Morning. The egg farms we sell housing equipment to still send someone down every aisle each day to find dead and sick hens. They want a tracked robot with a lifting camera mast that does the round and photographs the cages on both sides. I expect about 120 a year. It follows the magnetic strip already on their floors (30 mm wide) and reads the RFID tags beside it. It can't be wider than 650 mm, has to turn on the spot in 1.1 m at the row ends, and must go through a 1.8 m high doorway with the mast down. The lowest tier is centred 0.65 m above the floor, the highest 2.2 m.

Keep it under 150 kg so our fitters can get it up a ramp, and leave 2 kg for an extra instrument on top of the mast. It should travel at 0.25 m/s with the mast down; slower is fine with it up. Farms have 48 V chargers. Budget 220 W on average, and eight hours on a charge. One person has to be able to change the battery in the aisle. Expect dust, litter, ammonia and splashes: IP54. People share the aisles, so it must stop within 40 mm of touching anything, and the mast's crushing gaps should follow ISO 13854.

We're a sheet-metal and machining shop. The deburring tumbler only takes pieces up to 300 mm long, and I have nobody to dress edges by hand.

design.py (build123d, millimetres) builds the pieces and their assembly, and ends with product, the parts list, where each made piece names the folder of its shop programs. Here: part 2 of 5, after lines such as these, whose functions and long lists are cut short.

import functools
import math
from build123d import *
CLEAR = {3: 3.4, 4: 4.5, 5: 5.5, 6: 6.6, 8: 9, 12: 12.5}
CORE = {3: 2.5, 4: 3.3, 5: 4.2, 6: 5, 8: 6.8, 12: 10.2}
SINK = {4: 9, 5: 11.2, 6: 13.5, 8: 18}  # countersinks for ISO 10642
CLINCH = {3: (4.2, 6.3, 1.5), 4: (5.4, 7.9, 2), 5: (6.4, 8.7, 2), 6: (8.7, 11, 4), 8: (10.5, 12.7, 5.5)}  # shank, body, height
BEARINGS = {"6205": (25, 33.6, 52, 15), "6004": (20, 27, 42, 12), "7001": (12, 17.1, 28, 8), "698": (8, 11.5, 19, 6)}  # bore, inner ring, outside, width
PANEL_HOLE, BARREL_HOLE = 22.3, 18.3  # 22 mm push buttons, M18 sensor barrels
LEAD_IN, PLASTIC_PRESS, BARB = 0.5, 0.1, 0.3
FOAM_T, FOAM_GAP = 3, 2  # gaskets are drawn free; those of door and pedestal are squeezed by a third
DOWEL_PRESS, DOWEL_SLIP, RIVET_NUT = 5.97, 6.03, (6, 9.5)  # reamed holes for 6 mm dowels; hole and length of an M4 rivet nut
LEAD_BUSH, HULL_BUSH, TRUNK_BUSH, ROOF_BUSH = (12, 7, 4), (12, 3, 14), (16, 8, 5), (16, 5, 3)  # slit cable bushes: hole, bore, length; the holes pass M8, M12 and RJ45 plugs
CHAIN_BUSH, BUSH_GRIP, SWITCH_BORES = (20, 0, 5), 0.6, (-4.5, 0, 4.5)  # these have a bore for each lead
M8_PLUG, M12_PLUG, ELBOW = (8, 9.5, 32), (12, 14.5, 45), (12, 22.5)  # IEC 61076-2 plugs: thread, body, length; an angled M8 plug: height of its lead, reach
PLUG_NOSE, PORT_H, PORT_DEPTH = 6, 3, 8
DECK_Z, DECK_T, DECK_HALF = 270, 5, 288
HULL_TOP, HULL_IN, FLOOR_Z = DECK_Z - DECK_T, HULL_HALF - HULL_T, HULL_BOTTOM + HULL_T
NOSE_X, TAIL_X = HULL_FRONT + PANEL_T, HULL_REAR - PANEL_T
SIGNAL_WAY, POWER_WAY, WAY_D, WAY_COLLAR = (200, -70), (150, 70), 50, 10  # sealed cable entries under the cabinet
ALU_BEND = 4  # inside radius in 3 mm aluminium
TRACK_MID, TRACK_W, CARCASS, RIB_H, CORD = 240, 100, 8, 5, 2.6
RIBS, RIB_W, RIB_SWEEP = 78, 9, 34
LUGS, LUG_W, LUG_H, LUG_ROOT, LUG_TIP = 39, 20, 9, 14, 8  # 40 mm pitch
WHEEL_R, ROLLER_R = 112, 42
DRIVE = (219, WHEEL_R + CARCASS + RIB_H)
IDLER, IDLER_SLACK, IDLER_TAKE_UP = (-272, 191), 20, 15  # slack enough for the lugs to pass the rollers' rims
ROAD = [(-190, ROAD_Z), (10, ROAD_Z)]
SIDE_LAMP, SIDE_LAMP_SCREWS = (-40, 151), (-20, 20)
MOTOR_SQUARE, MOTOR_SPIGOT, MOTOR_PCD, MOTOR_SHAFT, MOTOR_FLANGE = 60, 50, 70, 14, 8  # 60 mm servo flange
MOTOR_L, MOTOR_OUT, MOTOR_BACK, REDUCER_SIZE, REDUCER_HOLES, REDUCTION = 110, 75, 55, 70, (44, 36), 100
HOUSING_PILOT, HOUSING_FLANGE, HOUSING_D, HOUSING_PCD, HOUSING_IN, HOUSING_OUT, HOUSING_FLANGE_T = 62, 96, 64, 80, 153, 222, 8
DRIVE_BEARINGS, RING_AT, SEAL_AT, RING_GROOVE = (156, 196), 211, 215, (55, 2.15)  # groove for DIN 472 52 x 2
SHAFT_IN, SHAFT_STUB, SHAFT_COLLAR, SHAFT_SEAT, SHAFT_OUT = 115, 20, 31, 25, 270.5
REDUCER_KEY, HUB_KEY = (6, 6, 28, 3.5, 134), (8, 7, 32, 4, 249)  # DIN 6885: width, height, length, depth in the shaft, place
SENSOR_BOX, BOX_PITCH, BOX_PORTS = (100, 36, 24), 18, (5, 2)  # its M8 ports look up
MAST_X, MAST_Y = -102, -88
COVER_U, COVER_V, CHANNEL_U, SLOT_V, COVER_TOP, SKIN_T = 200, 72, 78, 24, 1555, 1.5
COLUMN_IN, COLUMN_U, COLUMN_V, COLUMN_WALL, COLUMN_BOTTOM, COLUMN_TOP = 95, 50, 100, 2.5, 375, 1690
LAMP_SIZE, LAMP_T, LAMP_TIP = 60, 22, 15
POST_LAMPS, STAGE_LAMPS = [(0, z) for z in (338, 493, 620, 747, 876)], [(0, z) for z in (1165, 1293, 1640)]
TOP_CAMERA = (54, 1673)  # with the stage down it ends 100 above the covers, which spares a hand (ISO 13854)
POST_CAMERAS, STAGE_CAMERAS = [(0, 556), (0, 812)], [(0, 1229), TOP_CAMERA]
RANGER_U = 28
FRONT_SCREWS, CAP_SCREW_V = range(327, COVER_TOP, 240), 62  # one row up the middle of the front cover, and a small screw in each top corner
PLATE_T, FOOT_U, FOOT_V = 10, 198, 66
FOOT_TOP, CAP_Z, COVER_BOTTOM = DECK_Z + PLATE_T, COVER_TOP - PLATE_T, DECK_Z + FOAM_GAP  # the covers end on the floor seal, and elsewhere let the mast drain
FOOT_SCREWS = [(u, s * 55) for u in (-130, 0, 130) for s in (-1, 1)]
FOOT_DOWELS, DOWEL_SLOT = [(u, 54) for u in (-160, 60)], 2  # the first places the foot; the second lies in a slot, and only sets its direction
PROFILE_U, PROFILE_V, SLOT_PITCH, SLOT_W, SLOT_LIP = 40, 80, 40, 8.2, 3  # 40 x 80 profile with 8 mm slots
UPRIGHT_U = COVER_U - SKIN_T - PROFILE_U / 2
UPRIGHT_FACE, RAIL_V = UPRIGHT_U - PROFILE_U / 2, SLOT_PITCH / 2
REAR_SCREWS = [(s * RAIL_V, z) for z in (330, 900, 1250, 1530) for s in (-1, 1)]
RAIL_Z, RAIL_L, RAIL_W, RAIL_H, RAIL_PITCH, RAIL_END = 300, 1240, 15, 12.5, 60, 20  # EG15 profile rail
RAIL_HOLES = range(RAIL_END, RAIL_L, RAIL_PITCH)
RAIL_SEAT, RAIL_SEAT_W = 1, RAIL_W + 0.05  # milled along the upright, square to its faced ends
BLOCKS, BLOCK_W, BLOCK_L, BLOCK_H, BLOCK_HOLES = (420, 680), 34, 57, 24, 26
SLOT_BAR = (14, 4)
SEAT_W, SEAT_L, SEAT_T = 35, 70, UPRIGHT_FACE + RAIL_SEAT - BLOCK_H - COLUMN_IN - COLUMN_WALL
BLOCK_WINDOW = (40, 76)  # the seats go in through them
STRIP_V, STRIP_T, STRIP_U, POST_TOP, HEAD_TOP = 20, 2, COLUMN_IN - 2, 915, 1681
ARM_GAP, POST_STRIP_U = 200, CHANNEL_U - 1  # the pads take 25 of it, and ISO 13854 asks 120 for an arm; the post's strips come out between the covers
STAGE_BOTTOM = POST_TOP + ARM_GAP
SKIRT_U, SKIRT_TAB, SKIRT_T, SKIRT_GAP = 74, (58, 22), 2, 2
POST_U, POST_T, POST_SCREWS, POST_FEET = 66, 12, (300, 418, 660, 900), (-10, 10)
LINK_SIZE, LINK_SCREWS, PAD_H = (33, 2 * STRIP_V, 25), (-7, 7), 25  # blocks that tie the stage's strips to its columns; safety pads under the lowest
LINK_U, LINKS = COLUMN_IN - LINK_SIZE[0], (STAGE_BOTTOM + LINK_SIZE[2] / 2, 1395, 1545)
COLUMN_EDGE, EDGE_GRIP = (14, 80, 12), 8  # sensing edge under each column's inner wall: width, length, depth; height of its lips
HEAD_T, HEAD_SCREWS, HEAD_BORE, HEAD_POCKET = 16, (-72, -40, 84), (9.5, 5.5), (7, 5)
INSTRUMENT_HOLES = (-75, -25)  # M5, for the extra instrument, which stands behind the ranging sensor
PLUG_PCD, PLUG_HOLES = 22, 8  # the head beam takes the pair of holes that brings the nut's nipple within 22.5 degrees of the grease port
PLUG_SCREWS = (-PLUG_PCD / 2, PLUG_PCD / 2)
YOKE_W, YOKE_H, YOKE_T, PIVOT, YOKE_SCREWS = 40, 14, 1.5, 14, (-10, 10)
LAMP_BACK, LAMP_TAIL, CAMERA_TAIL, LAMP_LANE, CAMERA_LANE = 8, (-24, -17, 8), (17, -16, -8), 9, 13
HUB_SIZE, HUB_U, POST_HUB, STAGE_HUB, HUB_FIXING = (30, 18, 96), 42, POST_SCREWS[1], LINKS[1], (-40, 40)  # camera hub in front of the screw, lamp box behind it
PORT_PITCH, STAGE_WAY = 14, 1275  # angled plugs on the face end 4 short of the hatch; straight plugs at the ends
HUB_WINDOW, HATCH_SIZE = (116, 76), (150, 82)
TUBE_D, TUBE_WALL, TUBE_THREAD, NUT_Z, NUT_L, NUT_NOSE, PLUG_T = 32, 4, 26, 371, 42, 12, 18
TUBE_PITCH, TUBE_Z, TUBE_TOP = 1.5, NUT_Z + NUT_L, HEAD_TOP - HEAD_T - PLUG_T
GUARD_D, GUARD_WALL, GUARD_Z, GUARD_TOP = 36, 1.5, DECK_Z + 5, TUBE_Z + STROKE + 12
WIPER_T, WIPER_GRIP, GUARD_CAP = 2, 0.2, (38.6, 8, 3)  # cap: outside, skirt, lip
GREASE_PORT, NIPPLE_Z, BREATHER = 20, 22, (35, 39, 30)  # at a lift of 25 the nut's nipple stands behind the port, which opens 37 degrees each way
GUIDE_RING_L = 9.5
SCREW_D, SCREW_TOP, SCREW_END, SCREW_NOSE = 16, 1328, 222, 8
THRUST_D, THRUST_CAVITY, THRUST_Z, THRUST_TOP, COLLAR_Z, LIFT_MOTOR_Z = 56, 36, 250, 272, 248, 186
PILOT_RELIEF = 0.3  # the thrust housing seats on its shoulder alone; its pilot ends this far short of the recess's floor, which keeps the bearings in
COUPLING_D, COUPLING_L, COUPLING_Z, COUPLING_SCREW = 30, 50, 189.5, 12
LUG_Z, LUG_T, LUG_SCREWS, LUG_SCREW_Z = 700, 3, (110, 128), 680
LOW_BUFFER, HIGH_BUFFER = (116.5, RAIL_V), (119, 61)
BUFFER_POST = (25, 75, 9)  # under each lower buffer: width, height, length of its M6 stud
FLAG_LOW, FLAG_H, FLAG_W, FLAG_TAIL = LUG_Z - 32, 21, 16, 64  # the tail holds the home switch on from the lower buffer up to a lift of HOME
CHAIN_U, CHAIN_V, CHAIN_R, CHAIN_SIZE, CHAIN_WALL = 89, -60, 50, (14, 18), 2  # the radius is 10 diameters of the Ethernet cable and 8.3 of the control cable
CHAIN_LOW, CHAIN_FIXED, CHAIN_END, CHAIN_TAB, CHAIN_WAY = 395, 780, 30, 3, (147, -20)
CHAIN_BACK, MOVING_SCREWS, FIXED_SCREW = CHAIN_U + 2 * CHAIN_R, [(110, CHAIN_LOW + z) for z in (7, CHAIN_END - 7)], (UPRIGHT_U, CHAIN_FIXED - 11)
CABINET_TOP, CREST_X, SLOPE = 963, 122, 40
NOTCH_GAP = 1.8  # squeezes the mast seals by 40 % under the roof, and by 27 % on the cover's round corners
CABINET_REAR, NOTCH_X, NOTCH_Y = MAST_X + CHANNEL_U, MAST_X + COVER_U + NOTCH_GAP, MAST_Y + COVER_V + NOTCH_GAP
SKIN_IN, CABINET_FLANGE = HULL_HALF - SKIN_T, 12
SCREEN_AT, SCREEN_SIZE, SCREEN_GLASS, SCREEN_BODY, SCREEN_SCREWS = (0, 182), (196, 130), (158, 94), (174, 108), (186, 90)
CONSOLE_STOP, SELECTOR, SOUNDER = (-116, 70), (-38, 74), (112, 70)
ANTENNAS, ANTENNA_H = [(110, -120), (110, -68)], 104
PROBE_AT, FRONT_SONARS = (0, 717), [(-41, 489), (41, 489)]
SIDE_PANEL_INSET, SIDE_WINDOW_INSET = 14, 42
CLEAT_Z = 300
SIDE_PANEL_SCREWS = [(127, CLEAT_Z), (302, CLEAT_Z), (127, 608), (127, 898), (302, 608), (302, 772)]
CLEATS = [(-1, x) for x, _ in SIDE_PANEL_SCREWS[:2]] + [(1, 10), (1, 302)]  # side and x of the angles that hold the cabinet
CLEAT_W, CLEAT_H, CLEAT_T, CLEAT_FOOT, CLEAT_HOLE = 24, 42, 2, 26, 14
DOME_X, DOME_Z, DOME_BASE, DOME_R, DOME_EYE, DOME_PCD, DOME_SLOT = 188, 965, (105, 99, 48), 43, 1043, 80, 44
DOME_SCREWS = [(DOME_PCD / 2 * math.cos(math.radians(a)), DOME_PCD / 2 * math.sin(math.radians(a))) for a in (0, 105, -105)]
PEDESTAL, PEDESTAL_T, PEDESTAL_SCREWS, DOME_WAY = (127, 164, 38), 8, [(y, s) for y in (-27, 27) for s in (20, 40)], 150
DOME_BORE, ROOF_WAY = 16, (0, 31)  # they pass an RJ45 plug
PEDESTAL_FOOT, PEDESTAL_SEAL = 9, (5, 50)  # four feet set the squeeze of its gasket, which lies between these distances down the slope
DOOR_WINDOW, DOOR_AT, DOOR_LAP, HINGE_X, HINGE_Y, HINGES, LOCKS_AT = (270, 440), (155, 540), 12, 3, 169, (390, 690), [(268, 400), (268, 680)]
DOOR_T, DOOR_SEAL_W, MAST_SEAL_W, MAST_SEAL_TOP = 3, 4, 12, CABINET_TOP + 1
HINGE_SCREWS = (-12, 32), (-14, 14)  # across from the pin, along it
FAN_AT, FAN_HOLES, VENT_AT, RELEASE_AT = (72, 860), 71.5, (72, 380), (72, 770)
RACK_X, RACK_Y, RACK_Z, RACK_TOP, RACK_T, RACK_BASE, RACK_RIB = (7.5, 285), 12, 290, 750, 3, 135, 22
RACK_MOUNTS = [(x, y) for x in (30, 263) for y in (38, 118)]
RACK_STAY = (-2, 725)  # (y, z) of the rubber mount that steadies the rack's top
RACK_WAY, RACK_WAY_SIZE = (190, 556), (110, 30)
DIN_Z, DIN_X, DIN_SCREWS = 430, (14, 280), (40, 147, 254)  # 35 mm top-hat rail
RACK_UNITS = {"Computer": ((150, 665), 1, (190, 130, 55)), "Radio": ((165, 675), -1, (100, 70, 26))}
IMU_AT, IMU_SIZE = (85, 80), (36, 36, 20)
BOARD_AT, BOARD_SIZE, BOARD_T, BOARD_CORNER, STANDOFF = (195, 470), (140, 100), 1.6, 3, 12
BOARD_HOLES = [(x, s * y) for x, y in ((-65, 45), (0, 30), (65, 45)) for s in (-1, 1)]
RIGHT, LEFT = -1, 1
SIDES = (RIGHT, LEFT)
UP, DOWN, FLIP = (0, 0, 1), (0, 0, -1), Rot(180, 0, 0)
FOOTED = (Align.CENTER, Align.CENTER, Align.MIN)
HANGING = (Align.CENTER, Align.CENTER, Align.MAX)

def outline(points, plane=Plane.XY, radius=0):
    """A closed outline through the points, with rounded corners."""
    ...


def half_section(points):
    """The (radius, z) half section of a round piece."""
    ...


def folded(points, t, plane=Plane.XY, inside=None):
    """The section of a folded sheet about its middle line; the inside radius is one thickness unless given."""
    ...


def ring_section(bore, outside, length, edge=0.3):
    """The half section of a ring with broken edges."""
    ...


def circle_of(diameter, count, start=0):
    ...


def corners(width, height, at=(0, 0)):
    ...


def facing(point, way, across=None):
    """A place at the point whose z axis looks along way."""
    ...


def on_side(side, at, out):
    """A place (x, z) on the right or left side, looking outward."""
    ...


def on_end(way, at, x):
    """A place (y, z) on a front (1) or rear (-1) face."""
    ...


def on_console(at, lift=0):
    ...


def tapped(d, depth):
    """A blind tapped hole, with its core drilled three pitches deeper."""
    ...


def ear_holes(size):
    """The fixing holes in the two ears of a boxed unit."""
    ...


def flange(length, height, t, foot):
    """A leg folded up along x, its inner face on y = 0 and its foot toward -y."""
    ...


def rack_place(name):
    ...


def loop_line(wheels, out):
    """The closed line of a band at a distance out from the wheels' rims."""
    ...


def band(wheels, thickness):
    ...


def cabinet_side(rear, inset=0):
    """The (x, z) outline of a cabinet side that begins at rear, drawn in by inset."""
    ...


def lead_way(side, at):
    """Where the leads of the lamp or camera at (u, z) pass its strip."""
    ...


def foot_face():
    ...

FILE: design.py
def make_mast_foot():
    with BuildPart() as foot:
        extrude(foot_face(), PLATE_T)
        Hole(THRUST_D / 2, THRUST_TOP - DECK_Z)  # pilot of the thrust housing
        with Locations((0, 0, PLATE_T)):
            Hole(GUARD_D / 2 + 0.1, FOOT_TOP - GUARD_Z)
        with Locations(*FOOT_SCREWS):
            Hole(CLEAR[8] / 2)
        with Locations(FOOT_DOWELS[0]):
            Hole(DOWEL_SLIP / 2)
        with BuildSketch():
            with Locations(FOOT_DOWELS[1]):
                SlotCenterToCenter(DOWEL_SLOT, DOWEL_SLIP)
        extrude(amount=PLATE_T, mode=Mode.SUBTRACT)
        with Locations(*[(s * LOW_BUFFER[0], s * LOW_BUFFER[1]) for s in SIDES]):
            Hole(3)
        with Locations(*[(*p, PLATE_T) for p in circle_of(MOTOR_PCD, 4, 45)]):
            CounterSinkHole(CLEAR[5] / 2, SINK[5] / 2, counter_sink_angle=90)
        with Locations(*[facing((*p, 0), (0, 0, -1)) for p in corners(2 * UPRIGHT_U, SLOT_PITCH)]):
            CounterSinkHole(CLEAR[8] / 2, SINK[8] / 2, counter_sink_angle=90)
        with Locations(*[facing((s * POST_U, v, 0), (0, 0, -1)) for s in SIDES for v in POST_FEET]):
            CounterSinkHole(CLEAR[6] / 2, SINK[6] / 2, counter_sink_angle=90)
    return foot.part


def profile_face():
    """Section of the 40 x 80 slotted profile."""
    w, a = SLOT_W / 2, PROFILE_U / 2
    slot = [(a, w), (a - SLOT_LIP, w), (a - SLOT_LIP, 10.5), (a - 6.5, 10.5), (7.5, 4.5)]
    void = [(a - 2, 7.5), (a - 7.3, 7.5), (6, 14.2)]
    with BuildSketch() as face:
        RectangleRounded(PROFILE_U, PROFILE_V, 3)
        with Locations(*[Pos(0, s * RAIL_V) * Rot(0, 0, turn) for s in SIDES for turn in (0, 90 * s, 180)]):
            Polygon(*[(x, -y) for x, y in slot[::-1]], *slot, align=None, mode=Mode.SUBTRACT)
        half = void + [(-x, y) for x, y in void[::-1]]
        Polygon(*half, *[(-x, -y) for x, y in half], align=None, mode=Mode.SUBTRACT)
        with Locations(*corners(PROFILE_U - 9, PROFILE_V - 9)):
            Rectangle(5, 5, mode=Mode.SUBTRACT)
        with Locations((0, -RAIL_V), (0, RAIL_V)):
            Circle(CORE[8] / 2, mode=Mode.SUBTRACT)
    return face.sketch


def make_upright():
    length = CAP_Z - FOOT_TOP
    with BuildPart() as upright:
        extrude(profile_face(), length)
        with Locations((-PROFILE_U / 2, RAIL_V)):
            Box(2 * RAIL_SEAT, RAIL_SEAT_W, length, align=FOOTED, mode=Mode.SUBTRACT)
        with Locations(*[(0, s * RAIL_V, z) for s in SIDES for z in (0, length)]):
            Hole(4, 24)
        with Locations(*[on_end(1, (0, z - FOOT_TOP), PROFILE_U / 2) for z in FRONT_SCREWS]):  # for the front cover's rivet nuts
            Hole(RIVET_NUT[0] / 2, SLOT_LIP)
    return upright.part


def make_slot_bar():
    with BuildPart() as bar:
        Box(RAIL_L, *SLOT_BAR, align=(Align.MIN, Align.CENTER, Align.MAX))
        with Locations(*[(x, 0) for x in RAIL_HOLES]):
            Hole(2)
    return bar.part


def buffer_post_section():
    """From the M6 stud in the mast's foot to the face under the lower buffer; z = 0 on the foot."""
    d, height, stud = BUFFER_POST
    r = d / 2
    return [(0, -stud), (2.2, -stud), (3, 0.8 - stud), (3, -2), (2.2, -2), (2.2, 0), (r - LEAD_IN, 0), (r, LEAD_IN), (r, height - LEAD_IN), (r - LEAD_IN, height), (0, height)]


def make_buffer_post():  # holds the lowered stage a hand's breadth above the covers
    with BuildPart() as post:
        revolve(half_section(buffer_post_section()), Axis.Z)
        with Locations((0, 0, BUFFER_POST[1])):
            tapped(6, 12)
    return post.part


def make_top_cap():
    near, far, half = CHANNEL_U + SKIN_T + 0.5, COVER_U - SKIN_T, COVER_V - SKIN_T - 0.5
    side = [(far, half), (near, half), (near, SLOT_V), (COLUMN_IN - 2, SLOT_V), (COLUMN_IN - 2, COLUMN_V / 2 + 2), (COLUMN_IN + COLUMN_U + 2, COLUMN_V / 2 + 2)]
    with BuildPart() as cap:
        extrude(outline(side + [(u, -v) for u, v in side[::-1]], radius=3), PLATE_T)
        with Locations(*[(UPRIGHT_U, s * RAIL_V, PLATE_T) for s in SIDES]):
            CounterSinkHole(CLEAR[8] / 2, SINK[8] / 2, counter_sink_angle=90)
        with Locations(HIGH_BUFFER):
            Hole(2)
        with Locations(*[on_end(1, (s * CAP_SCREW_V, PLATE_T / 2), far) for s in SIDES]):
            tapped(3, 8)
    return cap.part


def cover_sheet(side, *onward):
    """From the lip at the lamp channel along one side of the mast, and onward."""
    h = SKIN_T / 2
    with BuildPart() as sheet:
        extrude(folded([(CHANNEL_U + h, side * SLOT_V), (CHANNEL_U + h, side * (COVER_V - h)), *onward], SKIN_T, Plane.XY.offset(COVER_BOTTOM - DECK_Z)), COVER_TOP - COVER_BOTTOM, dir=(0, 0, 1))
        with Locations((CHANNEL_U, 0)):  # the lip steps over the foot
            Box(8, 2 * FOOT_V + 2, PLATE_T + 0.5, align=FOOTED, mode=Mode.SUBTRACT)
    return sheet.part


def cap_screw(side):
    """Where a cover is screwed to the edge of the top cap; z = 0 on the deck."""
    return on_end(1, (side * CAP_SCREW_V, CAP_Z + PLATE_T / 2 - DECK_Z), COVER_U)


def make_cover_wing():  # welded to the cover at one corner, as the brake can't close the whole section
    return cover_sheet(LEFT, (COVER_U - SKIN_T, COVER_V - SKIN_T / 2))


def make_mast_cover():
    h = SKIN_T / 2
    with BuildPart() as cover:
        add(cover_sheet(RIGHT, (COVER_U - h, h - COVER_V), (COVER_U - h, COVER_V)))
        with Locations(*[on_end(1, (0, z - DECK_Z), COVER_U) for z in FRONT_SCREWS]):
            Hole(CLEAR[4] / 2, SKIN_T)
        with Locations(*[cap_screw(s) for s in SIDES]):
            Hole(CLEAR[3] / 2, SKIN_T)
    return cover.part


def rear_cover(side):
    """One half of the rear cover; it comes off sideways, for the switches, the energy chain and the rail."""
    h = SKIN_T / 2
    with BuildPart() as cover:
        add(cover_sheet(side, (COVER_U - h, side * (COVER_V - h)), (COVER_U - h, side * 0.25)))
        with Locations(*[on_end(1, (v, z - DECK_Z), COVER_U) for v, z in REAR_SCREWS if v * side > 0]):
            Hole(CLEAR[4] / 2, SKIN_T)
        with Locations(cap_screw(side)):
            Hole(CLEAR[3] / 2, SKIN_T)
    return cover.part


def make_right_rear_cover():
    return rear_cover(LEFT)


def make_left_rear_cover():
    return rear_cover(RIGHT)


def make_post_bar():
    with BuildPart() as bar:
        Box(POST_T, 2 * STRIP_V, POST_TOP - FOOT_TOP, align=FOOTED)
        with Locations(*[facing((0, v, 0), (0, 0, -1)) for v in POST_FEET]):
            tapped(6, 13)
        with Locations(*[on_side(s, (0, z - FOOT_TOP), STRIP_V) for s in SIDES for z in POST_SCREWS]):
            tapped(4, 10)
    return bar.part


def lamp_strip(side, half, bottom, top, screws, devices, hub):
    """Drawn in (u, z) from its lower end. The right strip carries hub and lamp box, the left has a window on their ports."""
    with BuildPart() as strip:
        Box(2 * half, top - bottom, STRIP_T, align=(Align.CENTER, Align.MIN, Align.MIN))
        with Locations((0, -bottom)):
            with Locations(*screws):
                Hole(CLEAR[4] / 2)
            with Locations(*[(u + k, z) for u, z in devices for k in YOKE_SCREWS], *[(s * HUB_U, hub + z) for s in SIDES for z in HUB_FIXING if side == RIGHT]):
                Hole(CLEAR[3] / 2)
            with Locations(*[lead_way(side, at) for at in devices]):
                Hole(LEAD_BUSH[0] / 2)
        if side == LEFT:
            with BuildSketch():
                with Locations((0, hub - bottom)):
                    RectangleRounded(*HUB_WINDOW, 5)
            extrude(amount=STRIP_T, mode=Mode.SUBTRACT)
    return strip.part


def post_strip(side):
    return lamp_strip(side, POST_STRIP_U, FOOT_TOP, POST_TOP, [(s * POST_U, z) for s in SIDES for z in POST_SCREWS], POST_LAMPS + POST_CAMERAS, POST_HUB)


def make_right_post_strip():
    return post_strip(RIGHT)


def make_left_post_strip():
    return post_strip(LEFT)


def make_hatch():  # over the hubs' ports and the grease port
    with BuildPart() as hatch:
        with BuildSketch():
            RectangleRounded(*HATCH_SIZE, 5)
        extrude(amount=STRIP_T)
        with Locations(*[(s * POST_U, 0) for s in SIDES]):
            Hole(CLEAR[4] / 2)
    return hatch.part


def make_yoke():
    x, h = YOKE_W / 2 + YOKE_T / 2, YOKE_T / 2
    with BuildPart() as yoke:
        extrude(folded([(-x, PIVOT + YOKE_H / 2), (-x, h), (x, h), (x, PIVOT + YOKE_H / 2)], YOKE_T, Plane.XZ), YOKE_H / 2, both=True)
        fillet(yoke.edges().filter_by(Axis.X).group_by(Axis.Z)[-1], YOKE_H / 2 - 0.5)
        with Locations(facing((0, 0, PIVOT), (1, 0, 0))):
            Hole(CLEAR[3] / 2)
        with Locations(*[(x, 0) for x in YOKE_SCREWS]):
            Hole(CLINCH[3][0] / 2)
    return yoke.part


# ======== Lift drive
def thrust_housing_section():
    """From the motor's flange: its pilot, room for the coupling, the bearings' seat and the pilot in the foot."""
    r, outside, spigot, cavity, corner = BEARINGS["7001"][2] / 2, THRUST_D / 2 - 0.02, MOTOR_SPIGOT / 2 + 0.02, THRUST_CAVITY / 2, 43
    roof, face, length = THRUST_Z - LIFT_MOTOR_Z, DECK_Z - LIFT_MOTOR_Z, THRUST_TOP - PILOT_RELIEF - LIFT_MOTOR_Z
    lip = THRUST_TOP - 2 * BEARINGS["7001"][3] - LIFT_MOTOR_Z
    return [(spigot + LEAD_IN, 0), (corner, 0), (corner, face), (outside, face), (outside, length - LEAD_IN), (outside - LEAD_IN, length), (r + LEAD_IN, length), (r, length - LEAD_IN), (r, lip), (11.5, lip),
            (11.5, roof), (cavity, roof), (cavity, 3.5), (spigot, 3.5), (spigot, LEAD_IN)]


def make_thrust_housing():
    with BuildPart() as housing:
        revolve(half_section(thrust_housing_section()), Axis.Z)
        Box(MOTOR_SQUARE, MOTOR_SQUARE, THRUST_TOP - LIFT_MOTOR_Z, align=FOOTED, mode=Mode.INTERSECT)
        with Locations(FLIP, Pos(0, 0, DECK_Z - LIFT_MOTOR_Z)):
            with Locations(*circle_of(MOTOR_PCD, 4, 45)):
                tapped(5, 12)
    return housing.part


def screw_collar_section():
    return ring_section(12.1, 17, THRUST_TOP - 2 * BEARINGS["7001"][3] - COLLAR_Z)


def make_screw_collar():
    with BuildPart() as collar:
        revolve(half_section(screw_collar_section()), Axis.Z)
    return collar.part


def guide_ring_section():
    """It snaps over the bearing, and slides in the thrust tube."""
    r, outside, seat, length = BEARINGS["698"][2] / 2, TUBE_D / 2 - TUBE_WALL - 0.25, 2 + BEARINGS["698"][3], GUIDE_RING_L
    return [(8, 0), (outside - LEAD_IN, 0), (outside, LEAD_IN), (outside, length - LEAD_IN), (outside - LEAD_IN, length), (r + 0.2, length), (r - BARB, length - 1), (r - BARB, seat), (r, seat), (r, 2), (8, 2)]


def make_guide_ring():
    with BuildPart() as ring:
        revolve(half_section(guide_ring_section()), Axis.Z)
    return ring.part


def make_thrust_tube():
    length = TUBE_TOP - TUBE_Z
    with BuildPart() as tube:
        Cylinder(TUBE_D / 2, length, align=FOOTED)
        Hole(TUBE_D / 2 - TUBE_WALL)
        with Locations(FLIP, Pos(0, 0, length)):  # M26 x 1.5
            CounterBoreHole((TUBE_THREAD - TUBE_PITCH) / 2, TUBE_THREAD / 2, NUT_NOSE + 4, NUT_NOSE + 9)
    return tube.part


def make_screw_guard():
    """Keeps hands and feathers off the screw while the stage is up; the thrust tube slides in it."""
    with BuildPart() as guard:
        Cylinder(GUARD_D / 2, GUARD_TOP - GUARD_Z, align=FOOTED)
        Hole(GUARD_D / 2 - GUARD_WALL)
        with Locations(on_side(LEFT, (0, POST_HUB - GUARD_Z), GUARD_D / 2)):
            Hole(GREASE_PORT / 2, GUARD_D / 4)
    return guard.part


def make_wiper():
    """Lies on the guard's mouth, and wipes the thrust tube."""
    with BuildPart() as wiper:
        Cylinder(GUARD_D / 2, WIPER_T, align=FOOTED)
        Hole((TUBE_D - WIPER_GRIP) / 2)
    return wiper.part


def guard_cap_section():
    """z = 0 on the guard's mouth; the cone sheds dust and water."""
    (outside, skirt, lip), seat, bore = GUARD_CAP, GUARD_D / 2 + 0.05, TUBE_D / 2 + 0.3
    return [(seat + 0.3, -skirt), (outside / 2, -skirt), (outside / 2, WIPER_T + 1), (bore + 0.7, WIPER_T + lip), (bore, WIPER_T + lip), (bore, WIPER_T), (seat, WIPER_T), (seat, 0.3 - skirt)]


def make_guard_cap():
    with BuildPart() as cap:
        revolve(half_section(guard_cap_section()), Axis.Z)
    return cap.part


def plug_section():
    r = TUBE_THREAD / 2
    return [(0, -NUT_NOSE), (r - 1, -NUT_NOSE), (r, 1 - NUT_NOSE), (r, -3), (r - 1.2, -3), (r - 1.2, 0), (TUBE_D / 2, 0), (TUBE_D / 2, PLUG_T - LEAD_IN), (TUBE_D / 2 - LEAD_IN, PLUG_T), (0, PLUG_T)]


def make_tube_plug():
    with BuildPart() as plug:
        revolve(half_section(plug_section()), Axis.Z)
        with Locations(*[(*p, PLUG_T) for p in circle_of(PLUG_PCD, PLUG_HOLES)]):
            tapped(5, 12)
    return plug.part


# ======== Moving stage
def rivet_nuts():
    """In the mast's frame: for the stage blocks, the stop lug and the chain's end."""
    return ([on_end(-1, (0, z + k), COLUMN_IN) for z in LINKS for k in LINK_SCREWS] + [on_side(LEFT, (u, LUG_SCREW_Z), COLUMN_V / 2) for u in LUG_SCREWS]
            + [on_side(RIGHT, at, COLUMN_V / 2) for at in MOVING_SCREWS])


def make_column():
    """About its own middle; z = 0 at its lower end, -x toward the mast's axis."""
    middle, near = COLUMN_IN + COLUMN_U / 2, -COLUMN_U / 2
    with BuildPart() as column:
        with BuildSketch():
            RectangleRounded(COLUMN_U, COLUMN_V, COLUMN_WALL + 0.5)
            RectangleRounded(COLUMN_U - 2 * COLUMN_WALL, COLUMN_V - 2 * COLUMN_WALL, 0.5, mode=Mode.SUBTRACT)
        extrude(amount=COLUMN_TOP - COLUMN_BOTTOM)
        with BuildSketch(Plane.YZ.offset(COLUMN_U / 2)):  # windows for the guide blocks
            with Locations(*[(RAIL_V, z - COLUMN_BOTTOM) for z in BLOCKS]):
                RectangleRounded(*BLOCK_WINDOW, 5)
        extrude(amount=-COLUMN_WALL, mode=Mode.SUBTRACT)
        with Locations(*[on_end(-1, p, near) for z in BLOCKS for p in corners(BLOCK_HOLES, BLOCK_HOLES, (RAIL_V, z - COLUMN_BOTTOM))]):
            Hole(CLEAR[4] / 2, COLUMN_WALL)
        with Locations(*[Pos(-middle, 0, -COLUMN_BOTTOM) * place for place in rivet_nuts()]):
            Hole(RIVET_NUT[0] / 2, COLUMN_WALL)
        with Locations(on_end(-1, (0, STAGE_WAY - COLUMN_BOTTOM), near)):
            Hole(CHAIN_BUSH[0] / 2, COLUMN_WALL)
    return column.part


def make_block_seat():
    with BuildPart() as seat:
        Box(SEAT_L, SEAT_W, SEAT_T, align=FOOTED)
        with Locations(*corners(BLOCK_HOLES, BLOCK_HOLES)):
            Hole(2.5)
    return seat.part


def make_stage_block():  # x = 0 on its inner face
    with BuildPart() as block:
        Box(*LINK_SIZE, align=(Align.MIN, Align.CENTER, Align.CENTER))
        with Locations(*[on_end(-1, (0, z), 0) for z in LINK_SCREWS]):
            Hole(2.5)
        with Locations(*[on_side(s, (POST_U - LINK_U, 0), STRIP_V) for s in SIDES]):
            tapped(4, 10)
    return block.part


def stage_strip(side):
    screws = [(s * POST_U, z) for s in SIDES for z in LINKS] + [(u, HEAD_TOP - HEAD_T / 2) for u in HEAD_SCREWS]
    return lamp_strip(side, STRIP_U, STAGE_BOTTOM, HEAD_TOP, screws, STAGE_LAMPS + STAGE_CAMERAS, STAGE_HUB)


def make_right_stage_strip():
    return stage_strip(RIGHT)


def make_left_stage_strip():
    return stage_strip(LEFT)


def make_finger_skirt():  # hangs over the gap above the post's strip, and folds on an arm
    tab, lap = SKIRT_TAB
    side = [(SKIRT_U, SKIRT_GAP - ARM_GAP), (SKIRT_U, -SKIRT_GAP), (tab, -SKIRT_GAP), (tab, lap)]
    with BuildPart() as skirt:
        extrude(outline(side + [(-u, z) for u, z in side[::-1]], radius=3), SKIRT_T)
    return skirt.part


def make_head_beam():
    with BuildPart() as beam:
        Box(2 * COLUMN_IN - 1, 2 * STRIP_V, HEAD_T, align=HANGING)
        with Locations(*[(u, 0) for u in PLUG_SCREWS]):
            CounterBoreHole(CLEAR[5] / 2, HEAD_BORE[0] / 2, HEAD_BORE[1])
        with Locations(*[(u, 0) for u in INSTRUMENT_HOLES]):
            tapped(5, 10)
        with Locations((RANGER_U, 0)):  # M12 x 1, as IEC 60947-5-2 gives for sensor barrels
            Hole(6)
        with Locations(*[on_side(s, (u, -HEAD_T / 2), STRIP_V) for s in SIDES for u in HEAD_SCREWS]):
            tapped(4, 10)
        with Locations(*[on_side(s, (TOP_CAMERA[0] + u, TOP_CAMERA[1] - HEAD_TOP), STRIP_V) for s in SIDES for u in YOKE_SCREWS]):  # room for the heads of the yokes' screws
            Hole(HEAD_POCKET[0] / 2, HEAD_POCKET[1])
    return beam.part


def make_stop_lug():
    """Meets the upper buffer with its tab; its arm and tail are the flag of the three switches."""
    h, first, last = LUG_T / 2, LUG_SCREWS[0] - 8, LUG_SCREWS[1] + 8
    with BuildPart() as lug:
        extrude(folded([(h, FLAG_LOW - LUG_Z), (h, -h), (19, -h)], LUG_T, Plane.YZ.offset(first)), last - first, dir=(1, 0, 0))
        with BuildSketch(Plane.XZ):
            with Locations((last, FLAG_LOW - LUG_Z)):
                Rectangle(UPRIGHT_U + FLAG_W / 2 - last, FLAG_H, align=Align.MIN)
            with Locations((UPRIGHT_U, FLAG_LOW - LUG_Z)):
                Rectangle(FLAG_W, FLAG_TAIL, align=(Align.CENTER, Align.MAX))
        extrude(amount=-LUG_T)
        with Locations(*[on_side(LEFT, (u, LUG_SCREW_Z - LUG_Z), 0) for u in LUG_SCREWS]):
            Hole(CLEAR[4] / 2, LUG_T)
    return lug.part

# ======== Cabinet
def make_hood():
    h = SKIN_T / 2
    line = cabinet_side(CABINET_REAR - h, h)
    with BuildPart() as hood:
        extrude(folded([(NOSE_X - CABINET_FLANGE, DECK_Z + h), *line[1:]], SKIN_T, Plane.XZ), SKIN_IN, both=True)
        with Locations((NOTCH_X, NOTCH_Y, CABINET_TOP)):  # round the mast
            Box(200, 200, 10, align=(Align.MAX, Align.MAX, Align.CENTER), mode=Mode.SUBTRACT)
        with Locations(*[(NOSE_X - 3, s * SKIN_IN, DECK_Z) for s in SIDES]):  # room for the corner welds
            Box(CABINET_FLANGE, 16, 4, align=(Align.MAX, Align.CENTER, Align.CENTER), mode=Mode.SUBTRACT)
        with Locations(*[(*p, CABINET_TOP) for p in ANTENNAS]):
            Hole(CLEAR[6] / 2, SKIN_T)
        with Locations(on_end(1, PROBE_AT, NOSE_X), *[on_console(p) for p in (CONSOLE_STOP, SELECTOR, SOUNDER)]):
            Hole(PANEL_HOLE / 2, 2 * SKIN_T)
        with Locations(on_console(ROOF_WAY)):
            Hole(ROOF_BUSH[0] / 2, 2 * SKIN_T)
        with Locations(*[on_end(1, p, NOSE_X) for p in FRONT_SONARS]):
            Hole(BARREL_HOLE / 2, 2 * SKIN_T)
        with Locations(*[on_console(p) for p in PEDESTAL_SCREWS]):
            Hole(CLEAR[4] / 2, 2 * SKIN_T)
        with Locations(*[on_console(p) for p in corners(*SCREEN_SCREWS, SCREEN_AT)]):
            Hole(CLEAR[3] / 2, 2 * SKIN_T)
        with BuildSketch(Plane(on_console(SCREEN_AT))):
            RectangleRounded(SCREEN_BODY[0] + 1, SCREEN_BODY[1] + 1, 2)
        extrude(amount=2 * SKIN_T, both=True, mode=Mode.SUBTRACT)
    return hood.part


def make_cabinet_back():
    with BuildPart() as back:
        with Locations((CABINET_REAR, NOTCH_Y, DECK_Z)):
            Box(SKIN_T, SKIN_IN - NOTCH_Y, CABINET_TOP - SKIN_T - DECK_Z, align=Align.MIN)
        with BuildSketch(Plane.YZ.offset(CABINET_REAR)):
            with Locations(FAN_AT, VENT_AT):
                with GridLocations(0, 9, 1, 7):
                    SlotOverall(60, 6)
            with Locations(*corners(FAN_HOLES, FAN_HOLES, FAN_AT)):
                Circle(CLEAR[4] / 2)
            with Locations(*corners(FAN_HOLES, FAN_HOLES, VENT_AT)):
                Circle(CLINCH[4][0] / 2)
            with Locations(RACK_STAY):
                Circle(CLEAR[6] / 2)
            with Locations(RELEASE_AT):
                Circle(PANEL_HOLE / 2)
        extrude(amount=SKIN_T, mode=Mode.SUBTRACT)
    return back.part


def make_cleat():  # the cabinet is lowered over four, and screwed to them from outside
    with BuildPart() as cleat:
        add(flange(CLEAT_W, CLEAT_H, CLEAT_T, CLEAT_FOOT))
        with Locations((0, -CLEAT_HOLE)):
            Hole(CLEAR[6] / 2, CLEAT_T)
        with Locations(on_side(LEFT, (0, CLEAT_Z - DECK_Z), 0)):
            Hole(CLINCH[4][0] / 2, CLEAT_T)
    return cleat.part


def make_right_side():
    with BuildPart() as side:
        extrude(outline(cabinet_side(NOTCH_X), radius=2 * SKIN_T), SKIN_T)
        extrude(outline(cabinet_side(NOTCH_X, SIDE_WINDOW_INSET), radius=8), SKIN_T, mode=Mode.SUBTRACT)
        with Locations(*SIDE_PANEL_SCREWS[:2]):
            Hole(CLEAR[4] / 2)
        with Locations(*SIDE_PANEL_SCREWS[2:]):
            Hole(CLINCH[4][0] / 2)
    return side.part


def make_side_panel():
    with BuildPart() as panel:
        extrude(outline(cabinet_side(NOTCH_X, SIDE_PANEL_INSET), radius=4), SKIN_T)
        with Locations(*SIDE_PANEL_SCREWS):
            Hole(CLEAR[4] / 2)
    return panel.part


def hinge_holes(leaf):
    return [(HINGE_X + HINGE_SCREWS[0][leaf], z + k) for z in HINGES for k in HINGE_SCREWS[1]]


def make_left_side():
    with BuildPart() as side:
        extrude(outline(cabinet_side(CABINET_REAR), radius=2 * SKIN_T), SKIN_T)
        with BuildSketch():
            with Locations(DOOR_AT):
                RectangleRounded(*DOOR_WINDOW, 8)
        extrude(amount=SKIN_T, mode=Mode.SUBTRACT)
        with Locations(*hinge_holes(0)):
            Hole(CLINCH[4][0] / 2)
        with Locations(*[(x, CLEAT_Z) for s, x in CLEATS if s == LEFT]):
            Hole(CLEAR[4] / 2)
    return side.part


def door_face(lap=DOOR_LAP):
    with BuildSketch() as face:
        with Locations(DOOR_AT):
            RectangleRounded(DOOR_WINDOW[0] + 2 * lap, DOOR_WINDOW[1] + 2 * lap, 10)
    return face.sketch


def make_service_door():
    with BuildPart() as door:
        extrude(door_face(), DOOR_T)
        with Locations(*hinge_holes(1)):
            Hole(CLINCH[4][0] / 2)
        with Locations(*LOCKS_AT):
            Hole(BARREL_HOLE / 2)
    return door.part


def make_door_gasket():  # narrow, so that each lock draws only 110 N
    with BuildPart() as gasket:
        extrude(door_face((DOOR_LAP + DOOR_SEAL_W) / 2), FOAM_T)
        extrude(door_face((DOOR_LAP - DOOR_SEAL_W) / 2), FOAM_T, mode=Mode.SUBTRACT)
    return gasket.part


def mast_seal(start, end):
    """Foam on the mast cover, on which the edges of the cabinet's notch press: up along a wall, then along the roof."""
    leg, under = start + MAST_SEAL_W, MAST_SEAL_TOP - MAST_SEAL_W
    with BuildPart() as seal:
        extrude(outline([(start, COVER_BOTTOM), (leg, COVER_BOTTOM), (leg, under), (end, under), (end, MAST_SEAL_TOP), (start, MAST_SEAL_TOP)]), FOAM_T)
    return seal.part


def make_front_mast_seal():
    return mast_seal(MAST_Y - COVER_V, MAST_Y + COVER_V + FOAM_T)


def make_side_mast_seal():
    return mast_seal(CABINET_REAR, MAST_X + COVER_U)


def make_floor_seal():  # on the deck round the mast's foot, where the front cover and its wing are the cabinet's wall; their lower edges press on it
    u, v = COVER_U + NOTCH_GAP, COVER_V + NOTCH_GAP
    with BuildPart() as seal:
        extrude(outline([(FOOT_U, -COVER_V), (u, -COVER_V), (u, v), (CHANNEL_U, v), (CHANNEL_U, FOOT_V), (FOOT_U, FOOT_V)]), FOAM_T)
    return seal.part


def make_pedestal_gasket():  # about the console's crest
    first, last = PEDESTAL_SEAL
    with BuildPart() as gasket:
        with BuildSketch():
            with Locations((0, -first)):
                RectangleRounded(2 * PEDESTAL[2], last - first, 3, align=(Align.CENTER, Align.MAX))
        extrude(amount=FOAM_T)
        with Locations(*[(y, -s) for y, s in PEDESTAL_SCREWS]):
            Hole(PEDESTAL_FOOT / 2 + 0.25)
        with Locations((ROOF_WAY[0], -ROOF_WAY[1])):
            Hole(ROOF_BUSH[0] / 2 + 1)
    return gasket.part


def make_dome_pedestal():
    """z = 0 under the dome, on its axis."""
    own = Pos(-DOME_X, 0, -DOME_Z)
    (first, last, half), a = PEDESTAL, math.radians(SLOPE)
    slope = lambda x: (x - DOME_X, CABINET_TOP - DOME_Z - (x - CREST_X) * math.tan(a) + FOAM_GAP / math.cos(a))
    with BuildPart() as pedestal:
        Cylinder(DOME_BASE[0] / 2, PEDESTAL_T, align=HANGING)
        extrude(outline([slope(first), slope(last - 2), (last - DOME_X, slope(last - 2)[1]), (last - DOME_X, 0), (first - DOME_X, 0)], Plane.XZ), half, both=True)
        with Locations(*[own * on_console(p) for p in PEDESTAL_SCREWS]):
            Cylinder(PEDESTAL_FOOT / 2, FOAM_T, align=FOOTED)
        with Locations((DOME_WAY - DOME_X, 0)):
            Hole(DOME_BORE / 2)
        with Locations(*DOME_SCREWS):
            Hole(CLEAR[4] / 2, PEDESTAL_T)
        with Locations(*[own * on_console(p) for p in PEDESTAL_SCREWS]):  # for heat-set inserts
            Hole(2.5, 10)
    return pedestal.part


def rack_fixings():
    """Where screws enter the rack: for the boxed units, then for the DIN rail."""
    return ([rack_place(n) * Pos(*p) for n, unit in RACK_UNITS.items() for p in ear_holes(unit[2])] + [Pos(*IMU_AT, RACK_Z + RACK_T) * Pos(*p) for p in ear_holes(IMU_SIZE)]
            + [on_side(LEFT, (x, DIN_Z), RACK_Y + RACK_T) for x in DIN_SCREWS])


def make_rack():
    h, (first, last) = RACK_T / 2, RACK_X
    inner, rib_z = (first + RACK_T + ALU_BEND, last - RACK_T - ALU_BEND), RACK_Z + 30
    with BuildPart() as rack:
        extrude(folded([(RACK_BASE, RACK_Z + h), (RACK_Y + h, RACK_Z + h), (RACK_Y + h, rib_z)], RACK_T, Plane.YZ.offset(inner[0] + 1), ALU_BEND), inner[1] - inner[0] - 2, dir=(1, 0, 0))
        extrude(folded([(first + h, RACK_Y - RACK_RIB), (first + h, RACK_Y + h), (last - h, RACK_Y + h), (last - h, RACK_Y - RACK_RIB)], RACK_T, Plane.XY.offset(rib_z), ALU_BEND), RACK_TOP - rib_z, dir=(0, 0, 1))
        with Locations(*[(*p, RACK_Z) for p in RACK_MOUNTS], on_end(-1, RACK_STAY, first)):
            Hole(CLEAR[6] / 2, RACK_T)
        with Locations((*POWER_WAY, RACK_Z)):
            Hole(WAY_D / 2, RACK_T)
        with Locations(*rack_fixings()):
            Hole(CLINCH[4][0] / 2, RACK_T)
        with BuildSketch(Plane.XZ.offset(-RACK_Y)):
            with Locations(*[(BOARD_AT[0] + x, BOARD_AT[1] + z) for x, z in BOARD_HOLES]):
                Circle(2.1)
            with Locations(RACK_WAY):
                SlotOverall(*RACK_WAY_SIZE)
        extrude(amount=-RACK_T, mode=Mode.SUBTRACT)
    return rack.part


def make_controller_board():
    with BuildPart() as board:
        with BuildSketch():
            RectangleRounded(*BOARD_SIZE, BOARD_CORNER)
        extrude(amount=BOARD_T)
        with Locations(*BOARD_HOLES):
            Hole(1.6)
    return board.part


# ======== Bought parts
TRACK_WHEELS = [(*DRIVE, WHEEL_R), (*IDLER, ROLLER_R), (*ROAD[0], ROLLER_R)]


def make_track():
    """Endless corded rubber track with chevron ribs and a row of drive lugs; z across it."""
    cord = loop_line(TRACK_WHEELS, CORD)
    length = sum(e.length for e in cord)

    def spot(s, out, z):
        s %= length
        for edge in cord:
            if s <= edge.length:
                point, way = edge.position_at(s / edge.length), edge.tangent_at(s / edge.length)
                return point + Vector(way.Y, -way.X) * (out - CORD) + Vector(0, 0, z)
            s -= edge.length

    def rib_section(s, f):
        s, z, w = s + abs(f) * RIB_SWEEP, f * (TRACK_W / 2 - 1), RIB_W / 2
        return Wire.make_polygon([spot(s + k, out, z) for k, out in ((-w, CARCASS - 1.5), (w, CARCASS - 1.5), (w - 1, CARCASS + RIB_H), (1 - w, CARCASS + RIB_H))])

    def lug_section(s):
        return Face(Wire.make_polygon([spot(s + k, out, 0) for k, out in ((-LUG_ROOT / 2, 2), (LUG_ROOT / 2, 2))] + [spot(s, -LUG_H, 0) + (spot(s + 1, CORD, 0) - spot(s - 1, CORD, 0)) * k * LUG_TIP / 4 for k in (1, -1)]))

    with BuildPart() as track:
        extrude(band(TRACK_WHEELS, CARCASS), TRACK_W / 2, both=True)
        extrude([lug_section(k * length / LUGS) for k in range(LUGS)], LUG_W / 2, both=True)
        add([Solid.make_loft([rib_section(k * length / RIBS + 2, f) for f in (-1, -0.5, 0, 0.5, 1)], ruled=True) for k in range(RIBS)])
    return track.part


@functools.cache
def make_ring(bore, outside, width):
    with BuildPart() as ring:
        Cylinder(outside / 2, width, align=FOOTED)
        Hole(bore / 2)
    return ring.part


def make_inner_ring(name):
    bore, race, _, width = BEARINGS[name]
    return make_ring(bore, race, width)


def make_outer_ring(name):
    _, race, outside, width = BEARINGS[name]
    a, b, c = race / 2 + 0.05, outside / 2 - (outside - race) / 4, outside / 2
    with BuildPart() as ring:
        revolve(half_section([(a, 0.3), (b, 0.3), (b, 0), (c, 0), (c, width), (b, width), (b, width - 0.3), (a, width - 0.3)]), Axis.Z)
    return ring.part


def make_circlip():
    with BuildPart() as clip:
        Cylinder(RING_GROOVE[0] / 2, 2, align=FOOTED)
        Hole(23.5)
        Box(30, 12, 2, align=(Align.MIN, Align.CENTER, Align.MIN), mode=Mode.SUBTRACT)
    return clip.part


def make_shaft_seal():
    with BuildPart() as seal:
        revolve(half_section([(26, 0), (26, 7), (16, 7), (16, 2), (18, 2), (18, 5), (24, 5), (24, 0)]), Axis.Z)
    return seal.part


def make_key(key):
    width, height, length, *_ = key
    with BuildPart() as part:
        with BuildSketch():
            SlotOverall(length, width)
        extrude(amount=height)
    return part.part


def make_servo(length=MOTOR_L):
    """z = 0 on the flange; stator, brake and encoder follow each other behind it, the two plugs on +x."""
    with BuildPart() as servo:
        with BuildSketch():
            RectangleRounded(MOTOR_SQUARE, MOTOR_SQUARE, 4)
        extrude(amount=-MOTOR_FLANGE)
        for first, last, across in ((MOTOR_FLANGE, length - 52, MOTOR_SQUARE), (length - 52, length - 22, MOTOR_SQUARE - 2), (length - 22, length, MOTOR_SQUARE - 5)):
            with BuildSketch(Plane.XY.offset(-first)):
                Rectangle(across, across)
                with Locations(*corners(MOTOR_SQUARE, MOTOR_SQUARE)):
                    RectangleRounded(21, 21, 5, mode=Mode.SUBTRACT)
            extrude(amount=first - last)
        Cylinder(MOTOR_SPIGOT / 2, 3, align=FOOTED)
        with Locations((MOTOR_SQUARE / 2, 0, -30), (MOTOR_SQUARE / 2, 0, 12 - length)):
            Box(16, 20, 16)
        with Locations(*circle_of(MOTOR_PCD, 4, 45)):
            Hole(CLEAR[5] / 2, MOTOR_FLANGE)
        Hole(MOTOR_SHAFT / 2 + 0.05, 30)
    return servo.part


def make_servo_shaft():
    """With its 5 mm key fitted."""
    with BuildPart() as shaft:
        Cylinder(MOTOR_SHAFT / 2, 59.8)
        with Locations((MOTOR_SHAFT / 2, 0, 6)):
            Box(4, 5, 20, align=FOOTED)
    return shaft.part


MOTOR_SEAT = facing((-MOTOR_BACK, 0, MOTOR_OUT), (1, 0, 0), (0, 0, -1))
REDUCER_FRONT = facing((REDUCER_SIZE / 2, 0, MOTOR_OUT), (1, 0, 0), UP)
REDUCER_BORE, REDUCER_CORE, CROWN_WHEEL = 110, 60, (56, 10, 94)


def make_reducer():
    with BuildPart() as reducer:
        with BuildSketch(Plane.XY.offset(HULL_IN)):
            RectangleRounded(84, 84, 10)
        extrude(amount=-16)
        with Locations((0, 0, MOTOR_OUT)):
            Box(REDUCER_SIZE, REDUCER_SIZE, REDUCER_SIZE)
        with Locations((0, 0, MOTOR_OUT + REDUCER_SIZE / 2)):
            Cylinder(39, HULL_IN - MOTOR_OUT - REDUCER_SIZE / 2 - 16, align=FOOTED)
        with Locations(REDUCER_FRONT):
            with Locations(*corners(*REDUCER_HOLES)):
                Hole(2.5, 10)
        with BuildSketch(Plane(MOTOR_SEAT)):
            RectangleRounded(MOTOR_SQUARE, MOTOR_SQUARE, 4)
        extrude(amount=MOTOR_BACK - 30)
        with Locations((0, 0, HULL_IN)):
            CounterBoreHole(17.55, HOUSING_PILOT / 2, HULL_IN - HOUSING_IN + 0.5, HULL_IN - REDUCER_CORE + 0.1)
            with Locations(*circle_of(HOUSING_PCD, 4, 45)):
                Hole(3, 13)
        with Locations((0, 0, CROWN_WHEEL[2])):
            Cylinder(CROWN_WHEEL[0] / 2 + 0.1, CROWN_WHEEL[1] + 0.2, mode=Mode.SUBTRACT)
        with Locations(MOTOR_SEAT * Rot(180, 0, 0)):
            CounterBoreHole(12.55, MOTOR_SPIGOT / 2 + 0.02, 3.5, 44)
            with Locations(*circle_of(MOTOR_PCD, 4, 45)):
                Hole(2.5, 12)
    return reducer.part


def make_reducer_output():
    with BuildPart() as output:
        Cylinder(17.5, HOUSING_IN - 1 - REDUCER_BORE, align=FOOTED)
        Hole(SHAFT_STUB / 2)
        Box(SHAFT_STUB / 2 + 2.8, REDUCER_KEY[0], 50, align=(Align.MIN, Align.CENTER, Align.MIN), mode=Mode.SUBTRACT)
        Cylinder(17.5, REDUCER_BORE - REDUCER_CORE, align=HANGING)
        with Locations((0, 0, CROWN_WHEEL[2] - REDUCER_BORE)):
            Cylinder(CROWN_WHEEL[0] / 2, CROWN_WHEEL[1])
    return output.part


def make_reducer_input():
    """z = 0 on the motor's flange."""
    with BuildPart() as sleeve:
        revolve(half_section([(MOTOR_SHAFT / 2, 4), (12.5, 4), (12.5, 37), (0, 37), (0, 31), (MOTOR_SHAFT / 2, 31)]), Axis.Z)
        Box(MOTOR_SHAFT / 2 + 2.3, 5, 30, align=(Align.MIN, Align.CENTER, Align.MIN), mode=Mode.SUBTRACT)
    return sleeve.part


def make_rail():
    with BuildPart() as rail:
        side = [(RAIL_W / 2, 0), (RAIL_W / 2, 4), (5.5, 6), (5.5, 8), (RAIL_W / 2, 10), (RAIL_W / 2, RAIL_H)]
        extrude(outline(side + [(-y, z) for y, z in side[::-1]], Plane.YZ), RAIL_L)
        with Locations(*[(x, 0, RAIL_H) for x in RAIL_HOLES]):
            CounterBoreHole(CLEAR[4] / 2, 3.75, 5.3, RAIL_H)
    return rail.part


def make_guide_block():
    with BuildPart() as block:
        side = [(7.55, 4.5), (7.1, 4.5), (5.55, 6.05), (5.55, 7.95), (7.55, 9.95), (7.55, RAIL_H + 0.05)]
        extrude(outline([(BLOCK_W / 2, BLOCK_H), (BLOCK_W / 2, 4.5), *side[1:], *[(-y, z) for y, z in side[:0:-1]], (-BLOCK_W / 2, 4.5), (-BLOCK_W / 2, BLOCK_H)], Plane.YZ), BLOCK_L / 2, both=True)
        with Locations(*[(s * BLOCK_L / 2, 0, BLOCK_H) for s in SIDES]):  # end caps with wipers
            Box(17, BLOCK_W, 1.5, mode=Mode.SUBTRACT)
        with Locations(*[(*p, BLOCK_H) for p in corners(BLOCK_HOLES, BLOCK_HOLES)]):
            Hole(2, 7)
    return block.part


def make_ball_screw():
    """z as on the robot: nose with its 2 mm key fitted, M12 x 1, bearing seat, thread, top journal."""
    with BuildPart() as screw:
        revolve(half_section([(0, SCREW_END), (SCREW_NOSE / 2, SCREW_END), (SCREW_NOSE / 2, COLLAR_Z - 8), (6, COLLAR_Z - 8), (6, THRUST_TOP), (SCREW_D / 2, THRUST_TOP), (SCREW_D / 2, SCREW_TOP - 4),
                              (5.5, SCREW_TOP - 4), (5.5, SCREW_TOP), (4, SCREW_TOP), (4, SCREW_TOP + 5.8), (0, SCREW_TOP + 5.8)]), Axis.Z)
        with Locations((SCREW_NOSE / 2 - 0.2, 0, SCREW_END + 2)):
            Box(2, 2, 12, align=FOOTED)
        with Locations((0, 0, SCREW_TOP + 5.8)):
            Hole(2, 10)
    return screw.part


def make_ball_nut():
    with BuildPart() as nut:
        Cylinder(TUBE_D / 2, NUT_L, align=FOOTED)
        Cylinder(TUBE_THREAD / 2, NUT_L + NUT_NOSE, align=FOOTED)
        Hole(SCREW_D / 2 + 0.05)
        with Locations(on_side(LEFT, (0, NIPPLE_Z), TUBE_D / 2)):  # flush grease nipple, DIN 3405
            CounterBoreHole(1, 3.5, 1.5, 4)
    return nut.part


def make_coupling():
    """Both hubs are keyed; their jaws still drive if the spider fails."""
    with BuildPart() as coupling:
        Cylinder(COUPLING_D / 2, COUPLING_L, align=FOOTED)
        for bore, depth, key, top, end in ((MOTOR_SHAFT, 27, 5, 2.3, FLIP), (SCREW_NOSE, 19, 2, 1, Pos(0, 0, COUPLING_L))):
            with Locations(end):
                Cylinder(bore / 2, depth, align=HANGING, mode=Mode.SUBTRACT)
                Box(bore / 2 + top, key, depth, align=(Align.MIN, Align.CENTER, Align.MAX), mode=Mode.SUBTRACT)
        with Locations(on_end(-1, (0, COUPLING_SCREW), -COUPLING_D / 2)):
            Hole(2, COUPLING_D / 2)
    return coupling.part


def make_buffer(d, height, stud, stud_length):
    with BuildPart() as buffer:
        Cylinder(d / 2, height, align=FOOTED)
        Cylinder(stud / 2, stud_length, align=HANGING)
    return buffer.part


def make_rubber_mount():
    with BuildPart() as mount:
        add(make_buffer(25, RACK_Z - DECK_Z, 6, 10))
        with Locations((0, 0, RACK_Z - DECK_Z)):
            Hole(3, 9)
    return mount.part


def make_tapped_buffer(d, height):
    with BuildPart() as buffer:
        Cylinder(d / 2, height, align=FOOTED)
        Hole(3, 10)
    return buffer.part


def make_rack_stay():
    length = RACK_X[0] - CABINET_REAR - SKIN_T
    with BuildPart() as stay:
        add(make_tapped_buffer(25, length))
        with Locations((0, 0, length)):
            Cylinder(3, 10, align=FOOTED)
    return stay.part


def make_slot_nut():
    """Its sprung ball bears on the slot's floor, so that it stays where it is put."""
    with BuildPart() as nut:
        Box(22, 16, 4, align=HANGING)
        Box(22, 8, 1.5, align=FOOTED)
        with Locations((7, 0, -7.5)):
            Cylinder(2.5, 4, align=FOOTED)
            Sphere(2)
        Hole(2)
    return nut.part


def make_proximity_switch():
    with BuildPart() as switch:
        Box(30, 16, 8, align=FOOTED)
        with Locations((0, 0, 8)):
            CounterBoreHole(CLEAR[4] / 2, 4, 3)
    return switch.part


def make_chain_end(face, screws, at):
    """End link of the energy chain, about its lower end. That and the screws are given as (u, z); its tab lies on the face at that v."""
    (thick, wide), stand = CHAIN_SIZE, face - CHAIN_V
    holes = [(u - at[0], z - at[1]) for u, z in screws]
    left, right = min(-thick / 2, *(u - 7 for u, _ in holes)), max(thick / 2, *(u + 7 for u, _ in holes))
    low = min(0, *(z - 7 for _, z in holes))
    with BuildPart() as end:
        with Locations((0, -wide / 2)):
            Box(thick, wide / 2 + stand, CHAIN_END, align=(Align.CENTER, Align.MIN, Align.MIN))
        with Locations((left, stand, low)):
            Box(right - left, CHAIN_TAB, CHAIN_END - low, align=(Align.MIN, Align.MAX, Align.MIN))
        Box(thick - 2 * CHAIN_WALL, wide - 2 * CHAIN_WALL, CHAIN_END, align=FOOTED, mode=Mode.SUBTRACT)
        with Locations(*[on_side(LEFT, hole, stand) for hole in holes]):
            Hole(CLEAR[4] / 2, CHAIN_TAB)
    return end.part


def make_column_edge():
    """About the lower end of the column's inner face. Its lips straddle the wall, and its hollow switches within 3 and gives 8."""
    width, length, depth = COLUMN_EDGE
    with BuildPart() as edge:
        Box(width, length, depth, align=HANGING)
        fillet(edge.edges().filter_by(Axis.Y).group_by(Axis.Z)[0], 3)
        with Locations((-2, 0)):
            Box(width / 2 + 2, length, EDGE_GRIP, align=(Align.MIN, Align.CENTER, Align.MIN))
        Box(COLUMN_WALL, length, EDGE_GRIP, align=(Align.MIN, Align.CENTER, Align.MIN), mode=Mode.SUBTRACT)
        with Locations((0, 0, -2)):
            Box(width - 4, length, depth - 4, align=HANGING, mode=Mode.SUBTRACT)
    return edge.part


def make_column_cap():
    with BuildPart() as cap:
        with BuildSketch():
            RectangleRounded(COLUMN_U, COLUMN_V, COLUMN_WALL + 0.5)
        extrude(amount=3)
        fillet(cap.edges().group_by(Axis.Z)[-1], 2)
        with BuildSketch():
            RectangleRounded(COLUMN_U - 2 * COLUMN_WALL, COLUMN_V - 2 * COLUMN_WALL, 1)
            RectangleRounded(COLUMN_U - 10, COLUMN_V - 10, 1, mode=Mode.SUBTRACT)
        extrude(amount=-14)
    return cap.part


def make_side_lamp():
    with BuildPart() as lamp:
        with BuildSketch():
            RectangleRounded(LAMP_SIZE, LAMP_SIZE, 6)
        extrude(amount=LAMP_T)
        fillet(lamp.edges().group_by(Axis.Z)[-1], 3)
        Cylinder(4, 10, align=HANGING)  # cable gland
        with Locations(*[(x, 0) for x in SIDE_LAMP_SCREWS]):
            Hole(2, 8)
    return lamp.part


def make_mast_lamp():
    """About its pivot; it shines along z."""
    with BuildPart() as lamp:
        Box(YOKE_W, 20, 2 * LAMP_BACK)
        with BuildSketch(Plane.XY.offset(LAMP_BACK)):
            RectangleRounded(LAMP_SIZE, LAMP_SIZE, 6)
        extrude(amount=LAMP_T)
        fillet(lamp.edges().group_by(Axis.Z)[-1], 3)
        with Locations(*[facing((s * YOKE_W / 2, 0, 0), (s, 0, 0)) for s in SIDES]):
            Hole(1.5, 7)
    return lamp.part


def make_camera():
    with BuildPart() as camera:
        with BuildSketch(Plane.XY.offset(CAMERA_TAIL[2])):
            RectangleRounded(YOKE_W, 36, 3)
        extrude(amount=22)
        Cylinder(8, 24, align=FOOTED)
        with Locations((0, 0, 24)):
            Hole(6, 1.5)
        with Locations(*[facing((s * YOKE_W / 2, 0, 0), (s, 0, 0)) for s in SIDES]):
            Hole(1.5, 7)
    return camera.part


def hub_ports(shaft):
    """The mouths of a box in front of (1) or behind (-1) the screw, with their plugs; x is the way that an angled plug's lead leaves."""
    face, end, outer = HUB_SIZE[1] / 2 + PORT_H, HUB_SIZE[2] / 2 + PORT_H, shaft * PORT_PITCH / 2
    ports = {"across": (facing((outer, face, 0), (0, 1, 0), (-shaft, 0, 0)), "Angled plug")}
    for column, u in (("inner", -outer), ("outer", outer)):
        for way, row, tip in ((1, "up", "top"), (-1, "down", "bottom")):
            ports[f"{row} {column}"] = facing((u, face, way * PORT_PITCH), (0, 1, 0), (0, 0, way)), "Angled plug"
            ports[f"{tip} {column}"] = facing((u, 0, way * end), (0, 0, way), (1, 0, 0)), "Trunk plug" if (tip, column) == ("bottom", "outer") else "Straight plug"
    return ports


def sensor_port(column, row):
    """A mouth on a sensor box's lid, counted from its middle."""
    return Pos(column * BOX_PITCH, row * BOX_PITCH / 2, SENSOR_BOX[2] + PORT_H)


SENSOR_PORTS = [(sensor_port(k - BOX_PORTS[0] // 2, row), "Straight plug") for k in range(BOX_PORTS[0]) for row in SIDES]
PLUGS = {"Straight plug": M8_PLUG, "Angled plug": M8_PLUG, "Trunk plug": M12_PLUG}


def with_ports(box, ports):
    """The bought box with its threaded sockets; their keyed inserts, and the caps on those not in use, are left out"""
    with BuildPart() as ported:
        add(box)
        for mouth, plug in ports:
            with Locations(mouth):
                Cylinder(PLUGS[plug][0] / 2 + 1.5, PORT_H, align=HANGING)
                Hole(PLUGS[plug][0] / 2, PORT_DEPTH)
    return ported.part


def make_mast_hub(shaft):
    """A field box: five M8 ports on its face, toward +y, and three M8 and an M12 at its ends."""
    with BuildPart() as hub:
        Box(*HUB_SIZE)
        with Locations(*[on_side(RIGHT, (0, z), HUB_SIZE[1] / 2) for z in HUB_FIXING]):
            Hole(1.5, 7)
    return with_ports(hub.part, hub_ports(shaft).values())


def make_plug(thread, body, length):
    with BuildPart() as plug:
        Cylinder(body / 2, length, align=FOOTED)
        chamfer(plug.edges().group_by(Axis.Z)[-1], 1.5)
        Cylinder(thread / 2, PLUG_NOSE, align=HANGING)
    return plug.part


def make_angled_plug():
    (thread, body, _), (height, reach) = M8_PLUG, ELBOW
    with BuildPart() as plug:
        add(make_plug(thread, body, height + 5))
        with Locations(on_end(1, (0, height), 0)):
            Cylinder(3.5, reach, align=FOOTED)
    return plug.part


def make_barrel(head, height, thread, depth, edge=1):
    """A round panel fitting: its head on z = 0, its threaded barrel behind."""
    with BuildPart() as fitting:
        Cylinder(head / 2, height, align=FOOTED)
        fillet(fitting.edges().group_by(Axis.Z)[-1], edge)
        Cylinder(thread / 2, depth, align=HANGING)
    return fitting.part


def make_stop_button():
    with BuildPart() as button:
        revolve(half_section([(0, -35), (11, -35), (11, 0), (15, 0), (15, 8), (9, 8), (9, 14), (19, 14), (19, 21), (16, 25), (8, 27), (0, 27)]), Axis.Z)
    return button.part


def make_selector():
    with BuildPart() as selector:
        add(make_barrel(30, 10, 22, 35))
        with BuildSketch():
            SlotOverall(28, 8, rotation=90)
        extrude(amount=24)
    return selector.part
